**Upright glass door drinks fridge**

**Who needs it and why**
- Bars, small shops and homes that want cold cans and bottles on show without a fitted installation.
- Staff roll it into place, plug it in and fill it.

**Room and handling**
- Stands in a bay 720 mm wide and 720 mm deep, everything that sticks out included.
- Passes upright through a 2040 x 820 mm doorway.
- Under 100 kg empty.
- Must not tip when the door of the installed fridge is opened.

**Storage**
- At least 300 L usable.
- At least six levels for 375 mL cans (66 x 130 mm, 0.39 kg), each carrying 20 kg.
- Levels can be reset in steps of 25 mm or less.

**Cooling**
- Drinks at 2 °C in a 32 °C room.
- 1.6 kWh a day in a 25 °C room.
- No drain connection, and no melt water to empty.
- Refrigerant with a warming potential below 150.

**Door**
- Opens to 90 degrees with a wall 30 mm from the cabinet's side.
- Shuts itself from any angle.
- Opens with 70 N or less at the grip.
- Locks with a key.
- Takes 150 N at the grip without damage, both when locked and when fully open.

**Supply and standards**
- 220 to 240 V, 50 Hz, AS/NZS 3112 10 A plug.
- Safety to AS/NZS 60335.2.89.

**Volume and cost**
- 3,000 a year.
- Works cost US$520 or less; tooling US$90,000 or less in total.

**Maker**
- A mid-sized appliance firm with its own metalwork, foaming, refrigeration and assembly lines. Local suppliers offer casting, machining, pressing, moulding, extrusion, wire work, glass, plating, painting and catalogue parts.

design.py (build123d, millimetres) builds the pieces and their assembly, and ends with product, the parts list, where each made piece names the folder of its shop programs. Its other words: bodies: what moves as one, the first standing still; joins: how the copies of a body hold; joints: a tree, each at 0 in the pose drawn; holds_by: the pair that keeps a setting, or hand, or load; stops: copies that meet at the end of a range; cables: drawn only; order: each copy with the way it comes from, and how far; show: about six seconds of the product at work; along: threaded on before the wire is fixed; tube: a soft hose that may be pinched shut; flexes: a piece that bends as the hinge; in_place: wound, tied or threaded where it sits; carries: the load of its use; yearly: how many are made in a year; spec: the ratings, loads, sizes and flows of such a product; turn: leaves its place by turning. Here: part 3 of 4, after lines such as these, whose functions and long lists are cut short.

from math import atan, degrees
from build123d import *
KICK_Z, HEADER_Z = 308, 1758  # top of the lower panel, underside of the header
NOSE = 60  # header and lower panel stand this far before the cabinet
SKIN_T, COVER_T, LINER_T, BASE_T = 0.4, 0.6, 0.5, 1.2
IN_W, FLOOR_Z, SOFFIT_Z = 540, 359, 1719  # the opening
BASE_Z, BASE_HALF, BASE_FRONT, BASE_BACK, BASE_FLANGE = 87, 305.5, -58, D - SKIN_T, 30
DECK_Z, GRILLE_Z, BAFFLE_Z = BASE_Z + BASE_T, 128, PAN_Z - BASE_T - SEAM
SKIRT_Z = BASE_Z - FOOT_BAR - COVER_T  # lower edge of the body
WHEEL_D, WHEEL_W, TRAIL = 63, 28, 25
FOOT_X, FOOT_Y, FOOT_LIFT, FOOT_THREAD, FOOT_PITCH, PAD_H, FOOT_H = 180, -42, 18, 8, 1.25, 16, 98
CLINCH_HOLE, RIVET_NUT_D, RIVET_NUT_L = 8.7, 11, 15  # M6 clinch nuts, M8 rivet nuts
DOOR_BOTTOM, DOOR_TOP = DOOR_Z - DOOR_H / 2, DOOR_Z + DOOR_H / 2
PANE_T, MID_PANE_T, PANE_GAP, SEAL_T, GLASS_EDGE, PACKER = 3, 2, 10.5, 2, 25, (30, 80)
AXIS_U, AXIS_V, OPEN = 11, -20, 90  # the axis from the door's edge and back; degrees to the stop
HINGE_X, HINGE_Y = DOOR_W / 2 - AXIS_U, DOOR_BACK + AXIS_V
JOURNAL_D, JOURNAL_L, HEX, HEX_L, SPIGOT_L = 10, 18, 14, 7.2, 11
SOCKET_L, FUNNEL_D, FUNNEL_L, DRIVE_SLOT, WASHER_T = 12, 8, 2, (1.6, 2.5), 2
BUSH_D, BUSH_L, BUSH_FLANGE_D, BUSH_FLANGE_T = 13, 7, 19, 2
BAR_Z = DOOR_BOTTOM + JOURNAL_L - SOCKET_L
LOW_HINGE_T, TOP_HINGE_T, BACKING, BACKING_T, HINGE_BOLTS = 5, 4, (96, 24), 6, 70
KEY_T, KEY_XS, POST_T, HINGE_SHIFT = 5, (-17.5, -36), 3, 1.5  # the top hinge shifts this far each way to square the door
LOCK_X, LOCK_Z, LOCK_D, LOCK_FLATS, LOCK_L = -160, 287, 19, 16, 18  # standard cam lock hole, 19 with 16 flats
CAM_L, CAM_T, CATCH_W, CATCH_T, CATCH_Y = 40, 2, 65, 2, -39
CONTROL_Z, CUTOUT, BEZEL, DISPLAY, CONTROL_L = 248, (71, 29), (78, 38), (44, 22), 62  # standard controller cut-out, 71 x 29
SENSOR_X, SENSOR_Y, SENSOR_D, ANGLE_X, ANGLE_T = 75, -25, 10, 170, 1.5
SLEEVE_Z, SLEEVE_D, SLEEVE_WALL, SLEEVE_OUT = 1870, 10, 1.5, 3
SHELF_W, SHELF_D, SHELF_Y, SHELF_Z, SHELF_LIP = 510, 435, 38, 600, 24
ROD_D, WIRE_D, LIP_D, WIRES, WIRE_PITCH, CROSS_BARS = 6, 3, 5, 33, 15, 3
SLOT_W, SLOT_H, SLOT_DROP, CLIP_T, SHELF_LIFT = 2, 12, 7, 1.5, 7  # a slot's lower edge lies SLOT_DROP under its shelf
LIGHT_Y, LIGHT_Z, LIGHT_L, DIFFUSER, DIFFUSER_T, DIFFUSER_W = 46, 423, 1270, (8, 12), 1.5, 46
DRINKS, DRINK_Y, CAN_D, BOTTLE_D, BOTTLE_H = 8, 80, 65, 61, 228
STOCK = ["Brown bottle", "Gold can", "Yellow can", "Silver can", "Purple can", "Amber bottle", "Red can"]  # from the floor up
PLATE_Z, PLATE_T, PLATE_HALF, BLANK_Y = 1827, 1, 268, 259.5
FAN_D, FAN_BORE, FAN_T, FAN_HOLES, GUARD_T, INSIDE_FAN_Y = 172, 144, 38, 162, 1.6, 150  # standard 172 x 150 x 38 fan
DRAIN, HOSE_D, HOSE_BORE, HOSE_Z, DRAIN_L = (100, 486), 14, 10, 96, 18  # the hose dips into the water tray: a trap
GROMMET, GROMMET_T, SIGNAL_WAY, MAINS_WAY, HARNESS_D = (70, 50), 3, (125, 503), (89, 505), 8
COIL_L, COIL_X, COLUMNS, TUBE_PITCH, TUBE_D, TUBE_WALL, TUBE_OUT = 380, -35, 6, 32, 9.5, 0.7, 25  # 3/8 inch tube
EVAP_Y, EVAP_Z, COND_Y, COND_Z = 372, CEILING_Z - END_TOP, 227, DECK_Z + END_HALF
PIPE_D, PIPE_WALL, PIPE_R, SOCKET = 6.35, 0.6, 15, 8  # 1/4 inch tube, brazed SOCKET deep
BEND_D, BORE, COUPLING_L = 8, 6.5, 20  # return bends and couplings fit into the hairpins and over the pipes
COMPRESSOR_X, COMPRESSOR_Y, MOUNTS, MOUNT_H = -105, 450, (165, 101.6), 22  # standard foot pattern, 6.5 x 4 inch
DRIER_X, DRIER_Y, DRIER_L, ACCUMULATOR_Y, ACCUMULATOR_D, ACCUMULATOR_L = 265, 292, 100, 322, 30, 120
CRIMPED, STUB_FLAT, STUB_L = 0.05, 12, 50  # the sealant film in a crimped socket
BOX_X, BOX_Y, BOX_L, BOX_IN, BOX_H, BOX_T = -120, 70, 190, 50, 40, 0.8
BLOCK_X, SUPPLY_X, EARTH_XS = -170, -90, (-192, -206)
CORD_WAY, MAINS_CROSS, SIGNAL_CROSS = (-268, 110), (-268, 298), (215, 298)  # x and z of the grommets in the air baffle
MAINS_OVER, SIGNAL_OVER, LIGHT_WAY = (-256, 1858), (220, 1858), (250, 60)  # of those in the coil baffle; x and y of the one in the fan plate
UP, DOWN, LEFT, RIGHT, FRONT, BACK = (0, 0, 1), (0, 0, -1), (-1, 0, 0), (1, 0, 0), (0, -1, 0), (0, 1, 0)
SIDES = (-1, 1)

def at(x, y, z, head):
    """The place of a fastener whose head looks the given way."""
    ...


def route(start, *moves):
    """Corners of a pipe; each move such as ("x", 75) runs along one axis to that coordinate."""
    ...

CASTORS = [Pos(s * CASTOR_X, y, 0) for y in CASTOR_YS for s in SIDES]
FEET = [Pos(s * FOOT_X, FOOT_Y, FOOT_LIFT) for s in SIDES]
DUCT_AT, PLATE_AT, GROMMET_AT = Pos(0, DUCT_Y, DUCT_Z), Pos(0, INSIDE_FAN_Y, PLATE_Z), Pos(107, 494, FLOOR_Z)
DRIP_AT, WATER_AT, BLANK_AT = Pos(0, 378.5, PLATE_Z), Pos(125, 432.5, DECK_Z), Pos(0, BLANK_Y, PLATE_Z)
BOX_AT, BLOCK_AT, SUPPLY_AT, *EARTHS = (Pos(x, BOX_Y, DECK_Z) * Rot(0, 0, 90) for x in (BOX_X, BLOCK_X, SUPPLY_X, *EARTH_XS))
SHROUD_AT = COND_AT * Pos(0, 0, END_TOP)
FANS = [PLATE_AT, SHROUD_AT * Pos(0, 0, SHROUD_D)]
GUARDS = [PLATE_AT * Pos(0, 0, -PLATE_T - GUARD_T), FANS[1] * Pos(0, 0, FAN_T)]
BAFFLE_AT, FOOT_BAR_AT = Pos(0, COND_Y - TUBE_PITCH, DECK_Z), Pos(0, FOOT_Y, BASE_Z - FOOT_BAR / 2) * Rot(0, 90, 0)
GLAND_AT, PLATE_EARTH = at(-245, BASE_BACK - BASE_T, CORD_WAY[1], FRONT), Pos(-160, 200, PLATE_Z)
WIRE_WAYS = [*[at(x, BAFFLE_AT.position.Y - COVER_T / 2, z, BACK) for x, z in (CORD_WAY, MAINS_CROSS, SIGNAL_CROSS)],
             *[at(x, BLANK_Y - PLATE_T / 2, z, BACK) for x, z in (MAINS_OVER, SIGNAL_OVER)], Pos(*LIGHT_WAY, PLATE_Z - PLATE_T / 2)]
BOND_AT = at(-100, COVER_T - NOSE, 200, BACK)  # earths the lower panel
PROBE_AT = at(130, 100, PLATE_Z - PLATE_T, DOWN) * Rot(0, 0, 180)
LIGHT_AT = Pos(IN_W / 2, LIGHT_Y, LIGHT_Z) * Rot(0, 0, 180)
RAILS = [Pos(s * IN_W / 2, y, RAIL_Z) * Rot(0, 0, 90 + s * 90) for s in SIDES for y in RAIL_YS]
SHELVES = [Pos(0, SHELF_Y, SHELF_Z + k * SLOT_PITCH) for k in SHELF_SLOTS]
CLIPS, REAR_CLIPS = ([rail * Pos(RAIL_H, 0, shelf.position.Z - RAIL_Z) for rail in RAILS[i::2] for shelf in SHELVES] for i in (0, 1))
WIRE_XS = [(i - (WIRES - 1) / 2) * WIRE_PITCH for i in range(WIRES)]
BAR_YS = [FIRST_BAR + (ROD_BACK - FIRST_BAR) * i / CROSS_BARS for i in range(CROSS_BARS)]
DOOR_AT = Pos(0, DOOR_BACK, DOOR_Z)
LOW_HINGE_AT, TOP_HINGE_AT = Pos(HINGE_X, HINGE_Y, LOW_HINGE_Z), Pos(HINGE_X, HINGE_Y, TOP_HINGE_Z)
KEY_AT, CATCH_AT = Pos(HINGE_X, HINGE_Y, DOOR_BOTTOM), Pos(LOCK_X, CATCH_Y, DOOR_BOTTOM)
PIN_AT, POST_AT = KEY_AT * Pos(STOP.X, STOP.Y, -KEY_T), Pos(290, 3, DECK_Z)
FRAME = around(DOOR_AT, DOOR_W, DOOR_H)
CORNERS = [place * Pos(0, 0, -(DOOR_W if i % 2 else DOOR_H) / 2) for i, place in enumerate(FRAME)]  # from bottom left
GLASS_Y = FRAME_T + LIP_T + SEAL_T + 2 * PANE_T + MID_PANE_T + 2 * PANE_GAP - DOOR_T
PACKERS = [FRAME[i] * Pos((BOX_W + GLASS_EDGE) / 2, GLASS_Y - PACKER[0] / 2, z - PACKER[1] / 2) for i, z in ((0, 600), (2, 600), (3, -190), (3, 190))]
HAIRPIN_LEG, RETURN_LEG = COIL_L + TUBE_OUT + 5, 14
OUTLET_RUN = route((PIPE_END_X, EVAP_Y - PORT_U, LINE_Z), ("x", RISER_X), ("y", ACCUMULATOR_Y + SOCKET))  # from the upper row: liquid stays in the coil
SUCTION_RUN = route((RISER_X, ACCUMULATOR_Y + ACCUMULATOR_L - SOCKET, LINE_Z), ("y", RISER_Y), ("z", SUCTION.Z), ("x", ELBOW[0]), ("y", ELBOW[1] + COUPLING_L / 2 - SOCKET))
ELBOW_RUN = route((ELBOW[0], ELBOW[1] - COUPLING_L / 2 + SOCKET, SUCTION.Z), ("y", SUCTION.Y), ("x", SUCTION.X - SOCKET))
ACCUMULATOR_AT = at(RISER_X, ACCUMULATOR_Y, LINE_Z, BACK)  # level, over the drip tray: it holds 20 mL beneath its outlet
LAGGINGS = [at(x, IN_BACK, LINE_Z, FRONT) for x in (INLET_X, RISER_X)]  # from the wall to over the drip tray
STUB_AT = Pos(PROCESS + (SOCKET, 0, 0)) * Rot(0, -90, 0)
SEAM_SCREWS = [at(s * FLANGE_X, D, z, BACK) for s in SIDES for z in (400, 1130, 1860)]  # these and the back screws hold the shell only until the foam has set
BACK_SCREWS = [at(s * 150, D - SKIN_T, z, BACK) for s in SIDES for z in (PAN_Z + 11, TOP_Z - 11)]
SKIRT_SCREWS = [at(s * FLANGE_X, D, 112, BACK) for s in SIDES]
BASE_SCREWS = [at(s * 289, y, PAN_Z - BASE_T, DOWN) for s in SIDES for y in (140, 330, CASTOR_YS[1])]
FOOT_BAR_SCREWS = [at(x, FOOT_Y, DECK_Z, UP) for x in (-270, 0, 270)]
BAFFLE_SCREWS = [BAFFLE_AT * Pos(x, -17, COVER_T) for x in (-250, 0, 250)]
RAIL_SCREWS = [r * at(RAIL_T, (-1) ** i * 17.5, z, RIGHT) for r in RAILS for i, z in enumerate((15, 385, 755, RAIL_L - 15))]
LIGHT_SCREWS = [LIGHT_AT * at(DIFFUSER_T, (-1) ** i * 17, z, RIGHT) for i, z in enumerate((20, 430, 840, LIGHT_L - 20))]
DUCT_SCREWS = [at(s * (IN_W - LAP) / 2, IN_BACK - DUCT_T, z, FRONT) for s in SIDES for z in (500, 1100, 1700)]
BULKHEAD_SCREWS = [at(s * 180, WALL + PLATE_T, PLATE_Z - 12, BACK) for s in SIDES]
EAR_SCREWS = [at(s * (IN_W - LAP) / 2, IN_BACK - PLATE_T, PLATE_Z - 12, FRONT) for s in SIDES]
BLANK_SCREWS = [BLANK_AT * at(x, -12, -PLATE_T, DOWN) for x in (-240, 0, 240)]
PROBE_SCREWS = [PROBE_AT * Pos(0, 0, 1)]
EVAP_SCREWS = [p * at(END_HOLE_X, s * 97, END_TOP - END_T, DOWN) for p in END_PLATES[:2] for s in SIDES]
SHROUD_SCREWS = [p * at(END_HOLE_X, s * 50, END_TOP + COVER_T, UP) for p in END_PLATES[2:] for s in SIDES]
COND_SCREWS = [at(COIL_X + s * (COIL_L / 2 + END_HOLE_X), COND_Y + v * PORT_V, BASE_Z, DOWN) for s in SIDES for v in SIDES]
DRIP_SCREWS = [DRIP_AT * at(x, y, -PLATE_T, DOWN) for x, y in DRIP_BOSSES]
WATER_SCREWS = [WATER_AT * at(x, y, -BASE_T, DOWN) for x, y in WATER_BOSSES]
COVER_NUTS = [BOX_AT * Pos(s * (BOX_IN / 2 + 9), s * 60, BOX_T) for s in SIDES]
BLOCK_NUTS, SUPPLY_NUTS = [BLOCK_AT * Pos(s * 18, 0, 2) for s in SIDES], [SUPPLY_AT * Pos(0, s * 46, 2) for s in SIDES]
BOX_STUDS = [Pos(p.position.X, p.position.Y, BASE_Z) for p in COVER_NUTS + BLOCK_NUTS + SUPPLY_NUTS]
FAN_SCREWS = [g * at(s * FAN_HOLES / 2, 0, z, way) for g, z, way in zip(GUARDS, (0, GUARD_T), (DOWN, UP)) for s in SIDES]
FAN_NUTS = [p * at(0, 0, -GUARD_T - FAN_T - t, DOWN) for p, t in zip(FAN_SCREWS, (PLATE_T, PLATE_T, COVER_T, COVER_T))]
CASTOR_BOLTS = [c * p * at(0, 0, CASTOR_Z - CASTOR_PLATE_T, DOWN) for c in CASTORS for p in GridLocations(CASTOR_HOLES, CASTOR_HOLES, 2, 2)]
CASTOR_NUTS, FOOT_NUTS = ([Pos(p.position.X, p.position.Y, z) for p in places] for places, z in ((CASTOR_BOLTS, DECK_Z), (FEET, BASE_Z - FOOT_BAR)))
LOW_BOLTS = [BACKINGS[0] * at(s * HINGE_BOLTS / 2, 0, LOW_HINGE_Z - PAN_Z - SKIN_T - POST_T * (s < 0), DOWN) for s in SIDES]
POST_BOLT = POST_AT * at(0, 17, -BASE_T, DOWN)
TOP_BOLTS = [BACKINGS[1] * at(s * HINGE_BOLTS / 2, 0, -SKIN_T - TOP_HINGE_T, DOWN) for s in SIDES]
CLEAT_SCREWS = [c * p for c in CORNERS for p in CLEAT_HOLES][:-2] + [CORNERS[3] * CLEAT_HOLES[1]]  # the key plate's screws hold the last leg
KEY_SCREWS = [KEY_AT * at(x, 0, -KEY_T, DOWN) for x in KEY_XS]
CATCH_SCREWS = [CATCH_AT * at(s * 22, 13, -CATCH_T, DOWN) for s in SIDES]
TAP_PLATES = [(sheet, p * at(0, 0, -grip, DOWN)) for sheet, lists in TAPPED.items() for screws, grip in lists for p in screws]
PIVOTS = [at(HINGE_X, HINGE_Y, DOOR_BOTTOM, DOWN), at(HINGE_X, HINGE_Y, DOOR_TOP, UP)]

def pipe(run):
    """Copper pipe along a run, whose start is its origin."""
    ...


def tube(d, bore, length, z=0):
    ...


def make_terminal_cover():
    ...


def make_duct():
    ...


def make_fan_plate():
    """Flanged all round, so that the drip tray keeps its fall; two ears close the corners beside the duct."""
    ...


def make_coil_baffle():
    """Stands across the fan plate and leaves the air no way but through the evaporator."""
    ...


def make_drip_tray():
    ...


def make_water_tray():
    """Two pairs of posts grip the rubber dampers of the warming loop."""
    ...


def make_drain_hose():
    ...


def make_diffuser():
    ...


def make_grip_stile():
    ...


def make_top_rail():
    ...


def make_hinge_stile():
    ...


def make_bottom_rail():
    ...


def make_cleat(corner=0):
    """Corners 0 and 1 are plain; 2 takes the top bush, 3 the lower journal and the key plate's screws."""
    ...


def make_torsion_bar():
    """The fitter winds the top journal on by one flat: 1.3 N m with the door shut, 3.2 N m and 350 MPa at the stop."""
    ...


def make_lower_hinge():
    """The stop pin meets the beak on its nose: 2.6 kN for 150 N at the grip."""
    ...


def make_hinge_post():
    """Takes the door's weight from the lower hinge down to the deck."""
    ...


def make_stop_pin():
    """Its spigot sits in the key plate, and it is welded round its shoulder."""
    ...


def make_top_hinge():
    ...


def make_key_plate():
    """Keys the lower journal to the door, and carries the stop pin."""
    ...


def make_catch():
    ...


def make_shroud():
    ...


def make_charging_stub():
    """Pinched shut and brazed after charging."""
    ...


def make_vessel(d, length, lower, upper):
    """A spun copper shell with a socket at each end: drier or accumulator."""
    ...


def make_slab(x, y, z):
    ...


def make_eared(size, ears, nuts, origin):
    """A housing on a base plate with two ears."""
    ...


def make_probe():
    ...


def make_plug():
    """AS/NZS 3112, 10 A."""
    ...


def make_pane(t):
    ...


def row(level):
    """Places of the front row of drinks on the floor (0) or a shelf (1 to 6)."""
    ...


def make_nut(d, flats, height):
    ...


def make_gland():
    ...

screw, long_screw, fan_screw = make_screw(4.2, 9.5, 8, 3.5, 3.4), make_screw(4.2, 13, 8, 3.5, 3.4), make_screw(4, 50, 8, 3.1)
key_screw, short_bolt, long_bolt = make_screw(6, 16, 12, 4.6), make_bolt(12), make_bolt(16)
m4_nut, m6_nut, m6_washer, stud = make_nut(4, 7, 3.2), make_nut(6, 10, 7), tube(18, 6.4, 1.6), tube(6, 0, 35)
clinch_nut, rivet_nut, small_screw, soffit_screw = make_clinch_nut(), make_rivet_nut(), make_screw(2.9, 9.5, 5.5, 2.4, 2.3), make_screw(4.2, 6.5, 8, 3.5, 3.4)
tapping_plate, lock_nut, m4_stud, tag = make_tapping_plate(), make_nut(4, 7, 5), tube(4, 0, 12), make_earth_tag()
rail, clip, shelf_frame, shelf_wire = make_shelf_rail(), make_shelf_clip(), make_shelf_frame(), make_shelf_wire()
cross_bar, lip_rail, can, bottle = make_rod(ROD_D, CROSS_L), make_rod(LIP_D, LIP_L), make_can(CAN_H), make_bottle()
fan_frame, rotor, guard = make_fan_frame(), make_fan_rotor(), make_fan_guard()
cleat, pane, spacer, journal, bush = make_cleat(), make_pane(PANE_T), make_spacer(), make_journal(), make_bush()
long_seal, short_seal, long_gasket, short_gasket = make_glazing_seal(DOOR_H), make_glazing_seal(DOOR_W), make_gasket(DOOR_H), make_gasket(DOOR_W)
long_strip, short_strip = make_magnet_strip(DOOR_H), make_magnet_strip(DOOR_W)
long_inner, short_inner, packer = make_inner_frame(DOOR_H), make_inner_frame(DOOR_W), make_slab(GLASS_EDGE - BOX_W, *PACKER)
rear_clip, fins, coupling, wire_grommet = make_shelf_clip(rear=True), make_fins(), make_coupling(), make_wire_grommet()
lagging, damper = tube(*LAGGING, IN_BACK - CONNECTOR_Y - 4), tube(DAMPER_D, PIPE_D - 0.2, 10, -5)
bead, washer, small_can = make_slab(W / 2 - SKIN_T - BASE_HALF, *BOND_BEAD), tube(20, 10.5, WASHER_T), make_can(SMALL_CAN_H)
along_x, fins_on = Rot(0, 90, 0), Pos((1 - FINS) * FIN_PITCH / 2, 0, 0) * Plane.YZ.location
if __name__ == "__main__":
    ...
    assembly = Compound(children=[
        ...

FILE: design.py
        Pos(OUTLET_RUN[0]) * pipe(OUTLET_RUN),  # Outlet pipe-1
        ACCUMULATOR_AT * make_vessel(ACCUMULATOR_D, ACCUMULATOR_L, BORE, PIPE_D + CRIMPED),  # Accumulator-1
        ACCUMULATOR_AT * tube(11, 8, 7, ACCUMULATOR_L - 7),  # Crimp ring-1

        Pos(SUCTION_RUN[0]) * pipe(SUCTION_RUN),  # Suction pipe-1
        *[p * lagging for p in LAGGINGS],  # Pipe lagging
        Pos(ELBOW_RUN[0]) * pipe(ELBOW_RUN),  # Suction elbow-1
        STUB_AT * make_charging_stub(),  # Charging stub-1
        SHROUD_AT * make_shroud(),  # Fan shroud-1
        *[p * screw for p in SHROUD_SCREWS],  # Shroud screw
        *[p * fan_frame for p in FANS],  # Fan
        *[p * rotor for p in FANS],  # Fan rotor
        *[p * guard for p in GUARDS],  # Fan guard
        *[p * fan_screw for p in FAN_SCREWS],  # Fan screw
        *[p * lock_nut for p in FAN_NUTS],  # Fan nut
        WATER_AT * make_water_tray(),  # Water tray-1
        *[p * long_screw for p in WATER_SCREWS],  # Water tray screw
        DRIP_AT * make_drip_tray(),  # Drip tray-1
        *[p * long_screw for p in DRIP_SCREWS],  # Drip tray screw
        Pos(*DRAIN, HOSE_Z) * make_drain_hose(),  # Drain hose-1
        Pos(*DRAIN, PLATE_Z - DRAIN_L + 3) * tube(HOSE_D + 1.2, HOSE_D - 0.4, 8),  # Hose clip-1
        PLATE_AT * make_fan_plate(),  # Fan plate-1
        *[p * screw for p in BULKHEAD_SCREWS + EAR_SCREWS],  # Fan plate screw
        BLANK_AT * make_coil_baffle(),  # Coil baffle-1
        DUCT_AT * make_duct(),  # Back duct-1
        *[p * screw for p in DUCT_SCREWS],  # Duct screw
        *[p * small_screw for p in BLANK_SCREWS],  # Plate screw
        PROBE_AT * make_probe(),  # Temperature probe-1
        *[p * small_screw for p in PROBE_SCREWS],  # Probe screw
        BLOCK_AT * make_eared((26, 22, 18), (46, 12), BLOCK_NUTS, BLOCK_AT),  # Terminal block-1
        SUPPLY_AT * make_eared((36, 80, 24), (14, 102), SUPPLY_NUTS, SUPPLY_AT),  # Power supply-1
        *[p * m4_stud for p in BOX_STUDS],  # Box stud
        *[p * lock_nut for p in COVER_NUTS + BLOCK_NUTS + SUPPLY_NUTS],  # Box nut
        *[p * m4_stud for p in [q * Pos(0, 0, -BASE_T) for q in EARTHS] + [PLATE_EARTH * Pos(0, 0, -PLATE_T)]],  # Earth stud
        *[p * tag for p in EARTHS + [PLATE_EARTH, PLATE_EARTH * Pos(0, 0, 0.8) * Rot(0, 0, 180)]],  # Earth tag
        *[p * Pos(0, 0, 0.8) * m4_nut for p in EARTHS + [PLATE_EARTH * Pos(0, 0, 0.8)]],  # Earth nut
        BOX_AT * make_terminal_cover(),  # Terminal cover-1
        GLAND_AT * make_gland(),  # Cord gland-1
        GLAND_AT * at(0, 0, -BASE_T, DOWN) * make_nut(16, 24, 8),  # Gland nut-1
        Pos(60, 520, 0) * make_plug(),  # Mains plug-1
        LIGHT_AT * Pos(1, 0, 15) * make_slab(2, 12, LIGHT_L - 30),  # LED strip-1
        LIGHT_AT * make_diffuser(),  # Diffuser-1
        *[p * screw for p in LIGHT_SCREWS],  # Diffuser screw
        *[p * rail for p in RAILS],  # Shelf rail
        *[p * screw for p in RAIL_SCREWS],  # Rail screw
        *[p * clip for p in CLIPS],  # Shelf clip
        *[p * rear_clip for p in REAR_CLIPS],  # Rear clip
        *[p * shelf_frame for p in SHELVES],  # Shelf frame
        *[p * Pos(0, y, ROD_D / 2) * along_x * cross_bar for p in SHELVES for y in BAR_YS],  # Cross bar
        *[p * Pos(x, 0, 0) * shelf_wire for p in SHELVES for x in WIRE_XS],  # Shelf wire
        *[p * Pos(0, LIP_D / 2, SHELF_LIP - LIP_D / 2) * along_x * lip_rail for p in SHELVES],  # Lip rail
        FRAME[0] * make_grip_stile(),  # Grip stile-1
        FRAME[1] * make_top_rail(),  # Top rail-1
        FRAME[2] * make_hinge_stile(),  # Hinge stile-1
        FRAME[3] * make_bottom_rail(),  # Bottom rail-1
        *[p * cleat for p in CORNERS[:2]],  # Cleat
        CORNERS[2] * make_cleat(2),  # Top cleat-1
        CORNERS[3] * make_cleat(3),  # Bottom cleat-1
        *[p * long_screw for p in CLEAT_SCREWS],  # Cleat screw
        *[DOOR_AT * Pos(0, GLASS_Y - y, 0) * pane for y in (0, PANE_T + MID_PANE_T + 2 * PANE_GAP)],  # Glass pane
        DOOR_AT * Pos(0, GLASS_Y - PANE_T - PANE_GAP, 0) * make_pane(MID_PANE_T),  # Middle pane-1
        *[DOOR_AT * Pos(0, GLASS_Y - PANE_T - y, 0) * spacer for y in (0, MID_PANE_T + PANE_GAP)],  # Glass spacer
        *[p * packer for p in PACKERS],  # Glazing packer
        *[p * long_inner for p in FRAME[::2]],  # Long inner frame
        *[p * short_inner for p in FRAME[1::2]],  # Short inner frame
        *[p * long_seal for p in FRAME[::2]],  # Long glazing seal
        *[p * short_seal for p in FRAME[1::2]],  # Short glazing seal
        *[p * long_gasket for p in FRAME[::2]],  # Long gasket
        *[p * short_gasket for p in FRAME[1::2]],  # Short gasket
        *[p * long_strip for p in FRAME[::2]],  # Long magnet strip
        *[p * short_strip for p in FRAME[1::2]],  # Short magnet strip
        KEY_AT * journal,  # Journal-1
        Pos(HINGE_X, HINGE_Y, DOOR_TOP + BUSH_FLANGE_T) * Rot(180, 0, 0) * journal,  # Journal-2
        Pos(HINGE_X, HINGE_Y, BAR_Z) * make_torsion_bar(),  # Torsion bar-1
        LOW_HINGE_AT * Pos(0, 0, LOW_HINGE_T) * bush,  # Bush-1
        PIVOTS[1] * bush,  # Bush-2
        *[LOW_HINGE_AT * Pos(0, 0, LOW_HINGE_T + BUSH_FLANGE_T + i * WASHER_T) * washer for i in (0, 1)],  # Thrust washer
        Pos(HINGE_X, HINGE_Y, DOOR_TOP + BUSH_FLANGE_T + HEX_L) * washer,  # Spare washer-1
        KEY_AT * make_key_plate(),  # Key plate-1
        *[p * key_screw for p in KEY_SCREWS],  # Key plate screw
        PIN_AT * make_stop_pin(),  # Stop pin-1
        CATCH_AT * make_catch(),  # Lock catch-1
        *[p * screw for p in CATCH_SCREWS],  # Catch screw
        Pos(SENSOR_X, SENSOR_Y, DOOR_TOP) * tube(10, 0, 3),  # Sensor magnet-1
        LOW_HINGE_AT * make_lower_hinge(),  # Lower hinge-1
        POST_AT * make_hinge_post(),  # Hinge post-1
        POST_BOLT * short_bolt,  # Post bolt-1
        POST_BOLT * at(0, 0, -BASE_T - POST_T, DOWN) * m6_nut,  # Post nut-1
        TOP_HINGE_AT * make_top_hinge(),  # Top hinge-1
        *[p * long_bolt for p in LOW_BOLTS],  # Lower hinge bolt
        *[p * short_bolt for p in TOP_BOLTS],  # Top hinge bolt
        *[p * bottle for p in row(0)],  # Brown bottle
        *[p * can for p in row(1)],  # Gold can
        *[p * can for p in row(2)],  # Yellow can
        *[p * can for p in row(3)],  # Silver can
        *[p * can for p in row(4)],  # Purple can
        *[p * bottle for p in row(5)],  # Amber bottle
        *[p * small_can for p in row(6)],  # Red can
    ])


# ---- Product
def copies(name, last, first=1):
    return [f"{name}-{i}" for i in range(first, last + 1)]


def one(*names):
    return [f"{name}-1" for name in names]


def made(material, finish, *names):
    return {name: {"folder": name.lower().replace(" ", "_"), "material": material, "finish": finish} for name in names}


def bought(name, finish, material, grams, **more):
    return {"bought": name, "finish": finish, "material": material, "grams": grams, **more}


def thread(male, d, pitch, start, end):
    return [{"male": male, "d": d, "pitch": pitch, "from": [0, 0, start], "to": [0, 0, end]}]


def put(names, way, travel=30):
    return {"put": [names] if isinstance(names, str) else names, "from": way, "travel": travel}


def led(names, *moves):
    """Put in along several straight moves, given from its place outward."""
    return {"put": [names] if isinstance(names, str) else names, "path": moves}


def driven(name, places, first=1, travel=16, out=()):
    """Steps that drive the screws of a list, those of one direction together; out is their way into a closed room."""
    ways = {}
    for i, place in enumerate(places, first):
        ways.setdefault(tuple(round(c) for c in Plane(place).z_dir), []).append(f"{name}-{i}")
    return [led(names, tuple(Vector(way) * travel), *out) if out else put(names, way, travel) for way, names in ways.items()]


def joined(how, piece, others):
    return [[piece, other, how] for other in others]


def ring(long, short):
    """The lengths of a mitred frame: left, top, right, bottom."""
    return [f"{long}-1", f"{short}-1", f"{long}-2", f"{short}-2"]


def cable(colour, start, *moves, d=1.8):
    """A core along a run, with its corners rounded."""
    run, through = route(start, *moves), []
    for a, b in zip(run, run[1:]):
        if a != b:
            way, r = (b - a).normalized(), min(3 * d, (b - a).length / 3)
            through += [["cabinet", tuple(p), tuple(way)] for p in (a + way * r * (a != run[0]), b - way * r * (b != run[-1]))]
    return {"d": d, "finish": f"{colour} plastic", "through": through}


def terminal(k):
    """One of the screw terminals on the controller's back."""
    return 6 * k - 30, CONTROL_L - NOSE, CONTROL_Z


def lane(k):
    """Where a core lies in a bundle of nine."""
    return 2 * (k // 3 - 1), 2 * (k % 3 - 1)


def outward(k):
    """Out of the terminal cover's left end."""
    return ("z", DECK_Z + 30), ("y", BOX_Y - 18 + 3 * k), ("x", BOX_X - BOX_L / 2 - 15)

def forward(k, end):
    """To something on the lower panel, with slack to lay the panel down."""
    x, y, z = end
    return ("z", 170 + 3 * k), ("x", x), ("z", z), ("y", y)


def crossing(k, way, y):
    """Through a grommet in the air baffle."""
    u, v = lane(k)
    return ("z", way[1] + v), ("x", way[0] + u), ("y", y)


def inward(k, cross, way, over):
    """Through the air baffle, the floor's grommet, the duct and the coil baffle to the room over the fan plate."""
    u, v = lane(k)
    return *crossing(k, cross, way[1] + v), ("x", way[0] + u), ("z", over[1] + v), ("x", over[0] + u), ("y", BLANK_Y - 25)


def signal(k):
    return ("y", 150), *inward(k, SIGNAL_CROSS, SIGNAL_WAY, SIGNAL_OVER)

def downward(k):
    """Through the grommet in the fan plate."""
    u, v = lane(k)
    return ("y", LIGHT_WAY[1] + v), ("x", LIGHT_WAY[0] + u), ("z", PLATE_Z - 25)


# ---- Wiring
# Cores that run together share a sheath and are tied to the walls, and putty seals them in grommet and sleeve; drawn bare and singly
LIVE, NEUTRAL, SWITCHED = (BOX_Y + dy for dy in (-8, 0, 8))
WAY_Z, CORD_END, TAG = DECK_Z + 14, (BOX_X - BOX_L / 2 + 5, BOX_Y, CORD_WAY[1]), (EARTH_XS[1], BOX_Y + 14, DECK_Z + 4)
WAY_IN, WAY_OUT, SUPPLY_IN, SUPPLY_OUT = BLOCK_X - 11, BLOCK_X + 11, SUPPLY_X - 40, SUPPLY_X + 40
FEEDS = [("brown", (WAY_IN, SWITCHED, WAY_Z), [("x", WAY_IN - 5)]), ("blue", (WAY_IN, NEUTRAL, WAY_Z), [("x", WAY_IN - 5)]), ("green", TAG, [])]
FAN_R, BOND, PLATE_TAG = FAN_BORE / 2 + 2.5, (BOND_AT * Pos(14, 0, 5)).position, PLATE_EARTH.position + (0, 0, 2)
CABLES = [
    cable("black", (60, 540, 10), ("y", 600), ("x", GLAND_AT.position.X), ("z", CORD_WAY[1]), ("y", 480), ("x", CORD_WAY[0]), ("y", BOX_Y), ("x", CORD_END[0]), d=7),
    *[cable(colour, CORD_END, ("x", WAY_IN - 7), ("y", y), ("z", WAY_Z), ("x", WAY_IN)) for colour, y in (("brown", LIVE), ("blue", NEUTRAL))],
    cable("green", CORD_END, ("x", EARTH_XS[0]), ("y", TAG[1]), ("z", TAG[2])),  # on a stud of its own
    *[cable(colour, (WAY_OUT, y, WAY_Z), ("x", WAY_OUT + 9), *outward(k), *forward(k, terminal(k)))
      for k, (colour, y) in enumerate((("brown", LIVE), ("blue", NEUTRAL), ("brown", SWITCHED)))],
    cable("brown", (SUPPLY_IN, LIVE, WAY_Z), ("x", SUPPLY_IN - 12), *outward(3), *forward(3, terminal(3))),  # LED supply
    cable("blue", (WAY_OUT, NEUTRAL, WAY_Z), ("x", SUPPLY_IN)), cable("green", TAG, *outward(4), *forward(4, BOND)),
    *[cable(colour, start, *first, *outward(i + 5), *crossing(i, MAINS_CROSS, COMPRESSOR_Y - 20), ("z", 160 + 10 * i), ("x", COMPRESSOR_X - 122))
      for i, (colour, start, first) in enumerate(FEEDS)],
    *[cable(colour, start, *first, *outward(i + 8), *crossing(i + 6, MAINS_CROSS, FANS[1].position.Y + 16 + 3 * i), ("x", COIL_X), ("z", COND_Z + FAN_R))
      for i, (colour, start, first) in enumerate(FEEDS)],
    *[cable(colour, terminal(4 + i), ("y", 150), *inward(i + 3, MAINS_CROSS, MAINS_WAY, MAINS_OVER), ("z", PLATE_Z + 19 + 3 * i), ("x", 0), ("y", INSIDE_FAN_Y + FAN_R))
      for i, colour in enumerate(("brown", "blue"))],
    # The fan plate has an earth stud; its screws bear on masked seats and carry the earth on to liner and duct
    cable("green", TAG, *outward(11), *inward(5, MAINS_CROSS, MAINS_WAY, MAINS_OVER), ("y", PLATE_TAG.Y), ("z", PLATE_TAG.Z + 1), ("x", PLATE_TAG.X - 16)),
    cable("green", PLATE_TAG + (16, 0, 0), ("x", -110), ("z", PLATE_Z + 16), ("y", BLANK_Y - 25), ("x", 0), ("y", INSIDE_FAN_Y + FAN_R)),
    *[cable(colour, (SUPPLY_OUT, BOX_Y + 4 * i, WAY_Z), ("x", 60), *signal(i), *downward(i), ("x", IN_W / 2 - 2), ("y", LIGHT_Y + 3 * i), ("z", LIGHT_Z + LIGHT_L - 15))
      for i, colour in enumerate(("red", "black"))],
    *[cable("grey", terminal(7 + i), *signal(i + 3), *downward(i + 3), ("y", PROBE_AT.position.Y + 2 * i - 1), ("z", PLATE_Z - 4), ("x", PROBE_AT.position.X + 39)) for i in (0, 1)],
    *[cable("white", terminal(9 + i), *signal(i + 6), ("y", 50), ("z", SLEEVE_Z), ("x", SENSOR_X + 2 * i - 1), ("y", SENSOR_Y), ("z", HEADER_Z + 22)) for i in (0, 1)],
]

OUTWARD, ABOVE = [LEFT, UP, RIGHT, DOWN], (100, 0, 220)
BREAKER_RING, SEAL_RING = ring("Long breaker", "Short breaker"), ring("Long glazing seal", "Short glazing seal")
GASKET_RING, STRIP_RING = ring("Long gasket", "Short gasket"), ring("Long magnet strip", "Short magnet strip")
INNER_RING, GROMMETS = ring("Long inner frame", "Short inner frame"), copies("Wire grommet", len(WIRE_WAYS))
FRAME_RING, CLEATS = one("Grip stile", "Top rail", "Hinge stile", "Bottom rail"), copies("Cleat", 2) + one("Top cleat", "Bottom cleat")
GLASS = ["Glass pane-1", "Glass spacer-1", "Middle pane-1", "Glass spacer-2", "Glass pane-2"]
BASE_STUDS = copies("Mount stud", 4) + copies("Earth stud", 2) + copies("Box stud", len(BOX_STUDS))
LINERS, SKINS = one("Liner", "Left liner", "Right liner"), one("Left side", "Top panel", "Right side", "Floor pan", "Back panel")
LEVELS, CLIP_COPIES = range(len(SHELVES)), copies("Shelf clip", len(CLIPS)) + copies("Rear clip", len(REAR_CLIPS))
# In use the feet are down on the floor; where it falls away they go 16 further, which the range leaves out
FOOT_UP, FOOT_DOWN = (360 * (FOOT_LIFT + z) / FOOT_PITCH for z in (PAD_H - SKIRT_Z, 0))


def taped(*sheets):
    """Steps that tape the tapping plates to some sheets."""
    return [put(f"Tapping plate-{i}", tuple(round(c) for c in Plane(p).z_dir), 12) for i, (sheet, p) in enumerate(TAP_PLATES, 1) if sheet in sheets]


def shelf_wires(k):
    return copies("Shelf wire", WIRES * (k + 1), WIRES * k + 1)


def cross_bars(k):
    return copies("Cross bar", CROSS_BARS * (k + 1), CROSS_BARS * k + 1)


def shelf_joins(k):
    """Resistance welds at the crossings; the shelf lies on four clips, the drinks on its wires."""
    frame, wires = f"Shelf frame-{k + 1}", shelf_wires(k)
    joins = joined("weld", frame, cross_bars(k) + wires) + joined("weld", f"Lip rail-{k + 1}", wires)
    for bar in cross_bars(k):
        joins += joined("weld", bar, wires[1:-1])  # the two outer wires are welded here too
    joins += joined("rests", frame, CLIP_COPIES[k::len(SHELVES)])
    for drink, place in zip(copies(STOCK[k + 1], DRINKS), row(k + 1)):
        joins += joined("rests", drink, [wire for wire, x in zip(wires, WIRE_XS) if abs(x - place.position.X) < 22])
    return joins


def shelf_steps(k):
    return [{"group": f"shelf {k + 1}", "steps": [{"put": [f"Shelf frame-{k + 1}"]}, put(cross_bars(k), UP), put(shelf_wires(k), UP), put(f"Lip rail-{k + 1}", UP)]},
            led(f"@shelf {k + 1}", (0, 0, SHELF_LIFT), (0, -520, 0))]


def coil_parts(k):
    return copies("Hairpin", COLUMNS * (k + 1), COLUMNS * k + 1), copies("Return bend", (COLUMNS - 1) * (k + 1), (COLUMNS - 1) * k + 1), copies("End plate", 2 * k + 2, 2 * k + 1)


def coil_joins(k, fins):
    """The hairpins are expanded into fins and end plates; the return bends are torch brazed."""
    hairpins, bends, plates = coil_parts(k)
    joins = joined("crimp", fins, hairpins) + [j for plate in plates for j in joined("crimp", plate, hairpins)]
    return joins + [j for i, bend in enumerate(bends) for j in joined("solder", bend, hairpins[i:i + 2])]


def coil_steps(k, fins):
    hairpins, bends, plates = coil_parts(k)
    return [{"put": plates[1:]}, put(hairpins, LEFT, HAIRPIN_LEG + 5), put(fins, RIGHT, HAIRPIN_LEG), put(plates[0], RIGHT),
            put(bends + copies("Coupling", 2 * k + 2, 2 * k + 1), RIGHT)]


def fan_steps(k, way, guard_way):
    nuts = slice(2 * k, 2 * k + 2)
    return [put([f"Fan-{k + 1}", f"Fan rotor-{k + 1}"], way, 50), put(f"Fan guard-{k + 1}", guard_way),
            *driven("Fan screw", FAN_SCREWS[nuts], 2 * k + 1, 55), *driven("Fan nut", FAN_NUTS[nuts], 2 * k + 1)]


BRAZED = [["Charging stub-1", "Compressor-1", "Discharge pipe-1", "Coupling-3", "Hairpin-7"], ["Hairpin-12", "Coupling-4", "Liquid pipe-1", "Filter drier-1", "Capillary-1"],
          ["Inlet pipe-1", "Coupling-2", "Hairpin-6"], ["Hairpin-1", "Coupling-1", "Outlet pipe-1", "Accumulator-1"],
          ["Suction pipe-1", "Coupling-5", "Suction elbow-1", "Compressor-1"]]  # each to the next
CRIMPS = [["Capillary-1", "Crimp connector-1", "Inlet pipe-1"], ["Crimp ring-1", "Accumulator-1", "Suction pipe-1"]]  # no flame inside the foamed cabinet
SHORT_SCREWS = ["Back screw", "Angle screw", "Header screw", "Panel screw", "Base screw", "Grille screw", "Evaporator screw", "Condenser screw", "Shroud screw",
                "Fan plate screw", "Duct screw", "Diffuser screw", "Rail screw", "Catch screw", "Foot bar screw", "Baffle screw"]
BLACK, WHITE, GALVANISED, STAINLESS = "#1c1b19 paint", "#eef3f6 paint", "galvanised steel DX51D", "stainless steel 304"
CASTOR, FOOT, LOCK = "swivel plate castor 63 mm, 80 kg", "levelling foot M8 x 80, pad 40", "cam lock 19 x 18 with nut and 40 mm cam"
FAN, GLAZING = "EC axial fan 172 x 150 x 38, 230 V 5 W, locked-rotor protected", "triple glazed low-E unit 544 x 1364 x 29, outer panes toughened"
COMPRESSOR = "hermetic compressor R600a 230 V 140 W with starter, overload protector and sleeved rubber mounts"
CONTROLLER = "refrigeration controller 230 V 3 W with LED display, three 8 A relays, plug-in terminals and internal fuse"

product = {
    "name": "Upright glass door drinks fridge, 370 L",
    "yearly": 3000,
    "pieces": {
        **made(GALVANISED, BLACK, "Left side", "Right side", "Top panel", "Header", "Lower panel", "Rear grille"),
        **made(GALVANISED, "zinc steel", "Floor pan", "Back panel", "Base", "Castor channel", "Header angle", "Terminal cover", "Fan shroud", "Air baffle", "Tapping plate"),
        **made("aluminium 3003-H14", WHITE, "Liner", "Left liner", "Right liner", "Back duct", "Fan plate", "Coil baffle"),
        **made("aluminium 5052-H32", WHITE, "Shelf rail"),
        **made("aluminium 5052-H32", "aluminium", "End plate"),
        **{name: {"folder": "fins", "material": "aluminium 3003-H14", "finish": "aluminium"} for name in ("Evaporator fins", "Condenser fins")},
        **made("aluminium 6063-T6", BLACK, "Grip stile", "Top rail", "Hinge stile", "Bottom rail"),
        **made("aluminium 6063-T6", "aluminium", "Cleat", "Top cleat", "Bottom cleat"),
        **made("mild steel S235", "zinc steel", "Backing plate", "Foot bar", "Hinge post"),
        **made("structural steel S355", BLACK, "Lower hinge", "Key plate", "Stop pin"),
        **made("mild steel S235", BLACK, "Top hinge"),
        **made("mild steel S235", "dark grey paint", "Lock catch"),
        **made("cold-heading steel C10C", "#f4f7f9 paint", "Shelf frame", "Cross bar", "Shelf wire", "Lip rail"),
        **made(STAINLESS, "stainless steel", "Shelf clip", "Rear clip"),
        **made("bolt steel 23MnB4", "zinc steel", "Journal"),
        **made("copper", "copper", "Hairpin", "Return bend", "Coupling", "Liquid pipe", "Capillary", "Inlet pipe", "Outlet pipe", "Suction pipe", "Suction elbow", "Charging stub"),
        **made("copper", "black paint", "Discharge pipe"),
        **made("PVC", "#1c1b19 plastic", "Long inner frame", "Short inner frame"),
        **made("PVC", "white plastic", "Long breaker", "Short breaker", "Cable sleeve"),
        **made("PP", "white plastic", "Drip tray"),
        **made("PP", "black plastic", "Water tray"),
        **made("acetal (POM)", "black plastic", "Bush"),
        **made("PC", "clear", "Diffuser"),
        **made("foam", "#e8dca8 plastic", "Insulation"),
        **made("rubber EPDM", "black rubber", "Pipe grommet", "Long glazing seal", "Short glazing seal"),
        **made("TPE", "black rubber", "Long gasket", "Short gasket"),
        **made("spring steel", "blackened steel", "Torsion bar"),
        "Drain hose": {"folder": "drain_hose", "material": "silicone", "finish": "white plastic", "tube": HOSE_D},
        **{name: {"bought": "TAPPING 4.2x9.5"} for name in SHORT_SCREWS},
        **{name: {"bought": "TAPPING 4.2x13"} for name in ("Water tray screw", "Drip tray screw")},
        **{name: {"bought": "TAPPING 2.9x9.5"} for name in ("Plate screw", "Probe screw")},
        "Soffit screw": {"bought": "TAPPING 4.2x6.5", "finish": "blackened steel"}, "Cleat screw": {"bought": "TAPPING 4.2x13", "finish": "blackened steel"},
        "Fan screw": bought("pan head screw M4 x 50", "zinc steel", "steel", 5, threads=thread(True, 4, 0.7, 0, -50)), "Fan nut": {"bought": "ISO10511 M4"},
        # Machine screws without a locking nut are set with thread locker
        "Cam screw": {"bought": "ISO7045 M4x8"}, "Cam washer": {"bought": "ISO7089 M4"},
        "Key plate screw": {"bought": "ISO7045 M6x16", "finish": "blackened steel"}, "Box stud": {"bought": "STUD M4x12"}, "Box nut": {"bought": "ISO10511 M4"},
        "Post bolt": {"bought": "ISO4017 M6x12"}, "Post nut": {"bought": "ISO7040 M6"},
        "Castor bolt": {"bought": "ISO4017 M6x12"}, "Lower hinge bolt": {"bought": "ISO4017 M6x16"}, "Top hinge bolt": {"bought": "ISO4017 M6x12"},
        "Mount stud": {"bought": "STUD M6x35"}, "Mount washer": bought("large washer ISO 7093 M6", "zinc steel", "steel", 3), "Mount nut": {"bought": "ISO7040 M6"},
        "Clinch nut": {"bought": "CLINCH M6"}, "Rivet nut": bought("blind rivet nut M8", "zinc steel", "steel", 6, threads=thread(False, FOOT_THREAD, FOOT_PITCH, 5, RIVET_NUT_L)),
        "Earth stud": {"bought": "STUD M4x12"}, "Earth nut": {"bought": "ISO4032 M4"}, "Bonding nut": {"bought": "ISO4032 M4"},
        "Weld stud": bought("weld stud ISO 13918 PT M4 x 10", "copper", "steel", 1, threads=thread(True, 4, 0.7, 1, 10)),
        "Cord gland": {"bought": "GLAND M16"}, "Gland nut": {"bought": "ISO4035 M16x1.5"},
        # Washers moved between the top journal and the lower one set the door's height
        "Thrust washer": {"bought": "ISO7089 M10"}, "Spare washer": {"bought": "ISO7089 M10"}, "Sensor magnet": {"bought": "MAGNET 10x3", "finish": "blackened steel"},
        "Castor plate": bought(CASTOR, "zinc steel", "steel", 90),
        "Castor fork": bought(CASTOR, "chrome", "steel", 100),
        "Castor wheel": bought(CASTOR, "black plastic", "PA6", 70),
        "Foot pad": bought(FOOT, "#16233c plastic", "PA6", 15),
        "Foot stem": bought(FOOT, "zinc steel", "steel", 35, threads=thread(True, FOOT_THREAD, FOOT_PITCH, PAD_H, FOOT_H)),
        "Lock barrel": bought(LOCK, "chrome", "zinc", 20, threads=thread(True, LOCK_D, 1, 0, 0.1 - LOCK_L)),
        "Lock plug": bought(LOCK, "chrome", "zinc", 15, threads=thread(False, 4, 0.7, -LOCK_L - CAM_T, 8 - LOCK_L)),
        "Lock nut": bought("lock nut M19 x 1", "zinc steel", "steel", 4, threads=thread(False, LOCK_D, 1, -COVER_T, -COVER_T - 4)),
        "Lock cam": bought("straight cam 40 x 2 for a cam lock", "zinc steel", "steel", 10),
        "Controller": bought(CONTROLLER, "#8d9096 plastic", "PC V0", 130),
        "LED display": bought(CONTROLLER, "#3838ff plastic", "PC V0", 5),
        "Door sensor": bought("reed door sensor 5 V, snap-in 10 mm", "black plastic", "PA6", 5),
        "Temperature probe": bought("NTC probe 10k 5 V with screw tab", "black plastic", "PA6", 6),
        "Compressor": bought(COMPRESSOR, "black paint", "steel", 6500),
        "Rubber mount": bought(COMPRESSOR, "black rubber", "rubber NR", 12),
        "Filter drier": bought("filter drier 15 g, 1/4 inch to capillary", "copper", "copper", 30),
        "Accumulator": bought("suction accumulator 30 x 120, 1/4 inch", "copper", "copper", 80),
        "Crimp connector": bought("refrigerant crimp connector, 1/4 inch to 2 mm", "brass", "brass", 6),
        "Crimp ring": bought("refrigerant crimp ring 8 mm", "brass", "brass", 3),
        "Pipe lagging": bought("closed-cell pipe insulation 6 x 6", "black rubber", "foam", 1),
        "Pipe damper": bought("slit rubber damper ring for 1/4 inch tube", "black rubber", "rubber EPDM", 1),
        "Wire grommet": bought("open grommet 13, bore 10", "black rubber", "rubber EPDM", 1),
        "Skirt bond": bought("bead of elastic MS polymer adhesive", "black rubber", "rubber", 18),
        "Glazing packer": bought("glazing packer 30 x 80, 1 to 5 thick to suit", "black plastic", "PVC", 8),
        "Hose clip": bought("spring hose clip 14", "stainless steel", "stainless steel", 2),
        "Fan": bought(FAN, "black paint", "aluminium", 450),
        "Fan rotor": bought(FAN, "black plastic", "PBT-GF30", 200),
        "Fan guard": bought("wire fan guard 150", "chrome", "steel", 55),
        "Terminal block": bought("fused terminal block 3 way 250 V, fuse T 4 A in the live way", "white plastic", "PA6 V0", 20),
        "Power supply": bought("LED power supply 230 V to 12 V 15 W", "white plastic", "PC V0", 90),
        "LED strip": bought("LED strip 12 V 10 W, 1000 lm cool white, IP65", "white plastic", "aluminium", 50),
        **{name: bought("ring terminal M4", "brass", "brass", 1) for name in ("Earth tag", "Bonding tag")},
        "Mains plug": bought("mains plug AS/NZS 3112 10 A with cord", "black plastic", "PVC", 60),
        "Glass pane": bought(GLAZING, "clear", "glass", 5560),
        "Middle pane": bought(GLAZING, "clear", "glass", 3710),
        "Glass spacer": bought(GLAZING, "#dfe6ec paint", "aluminium", 350),
        "Long magnet strip": bought("flexible magnet strip 9 x 3 x 1390", "dark grey plastic", "rubber", 132),
        "Short magnet strip": bought("flexible magnet strip 9 x 3 x 570", "dark grey plastic", "rubber", 53),
        **{name: bought("drink can 375 mL", f"{colour} paint", "aluminium", 390, prop=True) for name, colour in
           (("Gold can", "#d6bd7c"), ("Yellow can", "#ecc91c"), ("Silver can", "#c4d8e2"), ("Purple can", "#6a36a0"))},
        "Red can": bought("drink can 330 mL", "#dc2230 paint", "aluminium", 345, prop=True),
        **{name: bought("drink bottle 330 mL", f"{colour} paint", "glass", 540, prop=True) for name, colour in (("Brown bottle", "#33232b"), ("Amber bottle", "#c9a63e"))},
    },
    "bodies": {
        "cabinet": one("Liner"),
        "door": FRAME_RING + CLEATS + GLASS + SEAL_RING + INNER_RING + GASKET_RING + STRIP_RING + copies("Cleat screw", len(CLEAT_SCREWS)) + copies("Key plate screw", 2)
        + copies("Catch screw", 2) + copies("Glazing packer", 4) + one("Journal", "Torsion bar", "Key plate", "Stop pin", "Lock catch", "Sensor magnet") + ["Bush-2"],
        "lock": one("Lock plug", "Lock cam", "Cam washer", "Cam screw"),
        "inside fan": ["Fan rotor-1"], "condenser fan": ["Fan rotor-2"],
        **{f"fork {i}": [f"Castor fork-{i}"] for i in range(1, 5)},
        **{f"wheel {i}": [f"Castor wheel-{i}"] for i in range(1, 5)},
        **{f"foot {i}": [f"Foot pad-{i}", f"Foot stem-{i}"] for i in (1, 2)},
    },

    "joins": [
        *joined("glue", "Insulation-1", LINERS + SKINS),  # the foam bonds shell and liner
        *joined("glue", "Liner-1", LINERS[1:] + BREAKER_RING[1::2]),  # sealed laps
        *[[breaker, sheet, "glue"] for breaker, sheet in [*zip(BREAKER_RING[::2], LINERS[1:]), *zip(BREAKER_RING, SKINS)]],
        *[[side, cap, "glue"] for side in SKINS[0:3:2] for cap in SKINS[1::2]],
        ["Backing plate-1", "Floor pan-1", "glue"], ["Backing plate-2", "Top panel-1", "glue"],
        *[[f"Tapping plate-{i}", f"{sheet}-1", "glue"] for i, (sheet, _) in enumerate(TAP_PLATES, 1)],
        *[[f"Skirt bond-{i}", other, "glue"] for i, side in enumerate(SKINS[0:3:2], 1) for other in (side, "Base-1")],
        *joined("glue", "Liner-1", one("Pipe grommet") + copies("Pipe lagging", 2)), ["Cable sleeve-1", "Insulation-1", "glue"], ["LED strip-1", "Right liner-1", "glue"],
        ["Door sensor-1", "Header-1", "snap"], ["Controller-1", "Lower panel-1", "snap"], ["Weld stud-1", "Lower panel-1", "weld"],
        *[[grommet, sheet, "snap"] for grommet, sheet in zip(GROMMETS, one("Air baffle") * 3 + one("Coil baffle") * 2 + one("Fan plate"))],
        *joined("press", "Base-1", BASE_STUDS + copies("Clinch nut", len(CASTOR_NUTS))), ["Earth stud-3", "Fan plate-1", "press"],  # clinched
        *joined("crimp", "Foot bar-1", copies("Rivet nut", 2)), ["Stop pin-1", "Key plate-1", "weld"],
        *coil_joins(0, "Evaporator fins-1"), *coil_joins(1, "Condenser fins-1"),
        *[[a, b, "solder"] for chain in BRAZED for a, b in zip(chain, chain[1:])],  # torch brazed
        *[[a, b, "crimp"] for chain in CRIMPS for a, b in zip(chain, chain[1:])],
        ["Capillary-1", "Suction pipe-1", "solder"], *joined("clamp", "Discharge pipe-1", copies("Pipe damper", 2)),
        ["Drain hose-1", "Drip tray-1", "press"], ["Hose clip-1", "Drain hose-1", "clamp"],
        *[[clip, f"Shelf rail-{(1, 3, 2, 4)[i // len(SHELVES)]}", "rests"] for i, clip in enumerate(CLIP_COPIES)],  # hooked in
        *[join for k in LEVELS for join in shelf_joins(k)],
        *joined("rests", "Liner-1", copies("Brown bottle", DRINKS)),
        *[[a, b, "glue"] for a, b in zip(GLASS, GLASS[1:])],
        # Elastic adhesive bonds the glass to the frame, and the inner frame to both
        *[[strip, other, "glue"] for strips, pane in ((SEAL_RING, GLASS[-1]), (INNER_RING, GLASS[0])) for strip, length in zip(strips, FRAME_RING) for other in (length, pane)],
        *[[f"Glazing packer-{i}", length, "glue"] for i, length in enumerate(FRAME_RING[::2] + FRAME_RING[3:] * 2, 1)],
        *[[gasket, length, "snap"] for gasket, length in zip(GASKET_RING, INNER_RING)],
        *[[gasket, GASKET_RING[i - 1], "weld"] for i, gasket in enumerate(GASKET_RING)],  # hot-plate welded corners
        ["Bush-1", "Lower hinge-1", "press"], ["Bush-2", "Top cleat-1", "press"],  # only a push fit: their flanges are shut in, and they may turn
        ["Sensor magnet-1", "Top rail-1", "glue"],
    ],

    "joints": [
        {"name": "door", "type": "hinge", "on": "cabinet", "moves": "door", "at": [HINGE_X, HINGE_Y, DOOR_TOP - JOURNAL_L], "axis": UP, "range": [0, OPEN], "flexes": "Torsion bar-1"},
        # The lock's wafers hold it at both ends of its turn; the key is left out
        {"name": "lock", "type": "hinge", "on": "cabinet", "moves": "lock", "at": [LOCK_X, -NOSE, LOCK_Z], "axis": FRONT, "range": [0, 90],
         "holds_by": one("Lock plug", "Lock barrel")},
        *[{"name": name, "type": "hinge", "on": "cabinet", "moves": name, "at": tuple(p.position), "axis": tuple(Plane(p).z_dir)}
          for name, p in zip(("inside fan", "condenser fan"), FANS)],
        *[{"name": f"swivel {i}", "type": "hinge", "on": "cabinet", "moves": f"fork {i}", "at": tuple(p.position), "axis": UP} for i, p in enumerate(CASTORS, 1)],
        *[{"name": f"wheel {i}", "type": "hinge", "on": f"fork {i}", "moves": f"wheel {i}", "at": tuple(p.position + (-TRAIL, 0, WHEEL_D / 2)), "axis": BACK}
          for i, p in enumerate(CASTORS, 1)],
        *[{"name": f"foot {i}", "type": "screw", "on": "cabinet", "moves": f"foot {i}", "at": tuple(p.position), "axis": DOWN, "pitch": FOOT_PITCH,
           "range": [FOOT_UP, FOOT_DOWN]} for i, p in enumerate(FEET, 1)],
    ],
    "stops": [{"joint": "door", "at": OPEN, "between": one("Stop pin", "Lower hinge")}, {"joint": "door", "at": 0, "between": one("Long gasket", "Left side")},
              *[{"joint": f"foot {i}", "at": FOOT_UP, "between": [f"Foot pad-{i}", "Lower panel-1"]} for i in (1, 2)]],
    "order": [
        # Cabinet
        {"put": one("Liner")}, put("Left liner-1", LEFT), put("Right liner-1", RIGHT), *[put(breaker, FRONT) for breaker in BREAKER_RING], *taped("Liner", "Left liner", "Right liner"),
        {"group": "pan", "steps": [{"put": one("Floor pan")}, put("Backing plate-1", UP), *taped("Floor pan")]}, put("@pan", DOWN, 50),
        {"group": "top", "steps": [{"put": one("Top panel")}, put("Backing plate-2", BACK), *taped("Top panel")]}, put("@top", UP, 230),
        {"group": "lines", "steps": [{"put": one("Suction pipe")}, put("Capillary-1", FRONT, 70)]}, put("@lines", BACK, 180),
        put("Back panel-1", BACK), put("Left side-1", LEFT, 40), put("Right side-1", RIGHT, 40), *driven("Back screw", SEAM_SCREWS + BACK_SCREWS),
        led("Pipe grommet-1", (0, 0, 60), (0, -540, 0)), put("Cable sleeve-1", FRONT, 50), {"put": one("Insulation"), "in_place": "poured"},
        # Refrigeration
        led(copies("Pipe lagging", 2), (0, -100, 0), (0, 0, -220), (0, -440, 0)),
        {"group": "evaporator", "steps": [*coil_steps(0, "Evaporator fins-1"), put(one("Inlet pipe", "Outlet pipe"), RIGHT), put(one("Crimp connector", "Accumulator"), BACK),
                                          put("Crimp ring-1", BACK)]},
        led("@evaporator", (0, -20, 0), (0, 0, -220), (0, -520, 0)), *driven("Evaporator screw", EVAP_SCREWS),
        {"group": "condenser", "steps": [*coil_steps(1, "Condenser fins-1"), put("Liquid pipe-1", RIGHT), put("Filter drier-1", BACK)]},
        {"group": "shroud", "steps": [{"put": one("Fan shroud")}, *fan_steps(1, BACK, BACK)]},
        {"group": "foot bar", "steps": [{"put": one("Foot bar")}, put(copies("Rivet nut", 2), DOWN)]},
        {"group": "baffle", "steps": [{"put": one("Air baffle")}, put(GROMMETS[:3], FRONT)]},
        {"group": "discharge", "steps": [{"put": one("Discharge pipe")}, {"put": copies("Pipe damper", 2), "along": "Discharge pipe-1"}]},
        {"group": "deck", "steps": [
            {"put": one("Base")}, put(BASE_STUDS, DOWN, 40),
            *[led(copies("Clinch nut", 4 * i + 4, 4 * i + 1), (0, 0, 15), (-c.position.X / 3, 0, 220)) for i, c in enumerate(CASTORS)],
            {**led("@baffle", (29, -40, 0), (0, 0, 240)), "turn": {"at": tuple(BAFFLE_AT.position - (BASE_HALF - 2 * BASE_T, 0, 0)), "axis": UP, "angle": 28}},
            *driven("Baffle screw", BAFFLE_SCREWS, travel=240),
            put("@foot bar", DOWN), *driven("Foot bar screw", FOOT_BAR_SCREWS), led("Cord gland-1", (0, -12, 0), ABOVE), put("Gland nut-1", BACK),
            *[put(names, UP, 240) for names in (one("Terminal block", "Power supply") + copies("Earth tag", 2), copies("Box nut", 6, 3) + copies("Earth nut", 2),
                                                "Terminal cover-1", copies("Box nut", 2), "@condenser", "@shroud")],
            *driven("Condenser screw", COND_SCREWS), *driven("Shroud screw", SHROUD_SCREWS, travel=310),
            put("Water tray-1", UP, 240), *driven("Water tray screw", WATER_SCREWS),
            put(one("Compressor") + copies("Rubber mount", 4), UP, 240),
            *[led(copies("Mount washer", 2 * i + 2, 2 * i + 1), (0, 0, 15), (20 * s, 0, 220)) for i, s in enumerate(SIDES)], put(copies("Mount nut", 4), UP, 240),
            *[led(name, (10, 0, 0), (0, 0, 240)) for name in ("@discharge", "Suction elbow-1")], put("Coupling-5", BACK, 80), led("Charging stub-1", (-10, 0, 0), (0, 0, 100))]},
        led("@deck", (0, -12, 0), (0, 0, -260)), *driven("Base screw", BASE_SCREWS + SKIRT_SCREWS, travel=260), {"put": copies("Skirt bond", 2), "in_place": "poured"},
        # The two lines are brazed through the service opening, and the circuit is evacuated, charged and pinched off; these steps aren't listed
        put(copies("Castor channel", 2), DOWN),
        *[put([f"Castor {part}-{i}" for part in ("plate", "fork", "wheel")], DOWN) for i in range(1, 5)], *driven("Castor bolt", CASTOR_BOLTS),
        *[put([f"Foot pad-{i}", f"Foot stem-{i}"], DOWN, 60) for i in (1, 2)],
        # Inside
        {"group": "fan plate", "steps": [
            {"put": one("Fan plate")}, put("Earth stud-3", DOWN), *[put(name, UP) for name in ("Earth tag-3", "Earth tag-4", "Earth nut-3", GROMMETS[5], "Coil baffle-1")],
            *driven("Plate screw", BLANK_SCREWS), put(GROMMETS[3:5], FRONT), *fan_steps(0, UP, DOWN), put("Drip tray-1", UP, 80), *driven("Drip tray screw", DRIP_SCREWS),
            put("Temperature probe-1", DOWN), *driven("Probe screw", PROBE_SCREWS)]},
        led("@fan plate", (0, 0, -190), (0, -540, 0)), *driven("Fan plate screw", BULKHEAD_SCREWS + EAR_SCREWS, out=[(0, 0, -190), (0, -540, 0)]),
        {"put": one("Drain hose"), "in_place": "threaded"}, {"put": one("Hose clip"), "along": "Drain hose-1"},
        led("Back duct-1", (0, 0, -112), (0, -540, 0)), *driven("Duct screw", DUCT_SCREWS, travel=560),
        *[led(name, (-20, 0, 0), (0, -90, 0)) for name in one("LED strip", "Diffuser")], *driven("Diffuser screw", LIGHT_SCREWS, travel=30, out=[(0, -90, 0)]),
        led(copies("Shelf rail", 2), (30, 0, 0), (0, -480, 0)), led(copies("Shelf rail", 4, 3), (-30, 0, 0), (0, -480, 0)), *driven("Rail screw", RAIL_SCREWS, travel=30, out=[(0, -480, 0)]),
        *[led(copies(name, 6 * i + 6, 6 * i + 1), (0, 0, 3.75), (-30 * s, 0, 0), (0, -460, 0)) for name in ("Rear clip", "Shelf clip") for i, s in enumerate(SIDES)],
        *[step for k in LEVELS for step in shelf_steps(k)],
        *[led(copies(name, DRINKS), (0, 0, 18 if level else 3), (0, -130, 0)) for level, name in enumerate(STOCK)],
        # Lower hinge and lower panel
        {"group": "hinge", "steps": [{"put": one("Lower hinge")}, put("Bush-1", UP)]}, put("@hinge", FRONT, 160),
        led("Hinge post-1", (-40, 0, 0), (0, -110, 0)), led(copies("Lower hinge bolt", 2), (0, 0, -20), (-40, 0, 0), (0, -170, 0)),
        put("Post bolt-1", DOWN), led("Post nut-1", (0, 0, 12), (-40, 0, 0), (0, -90, 0)), *[put(washer, UP) for washer in copies("Thrust washer", 2)],
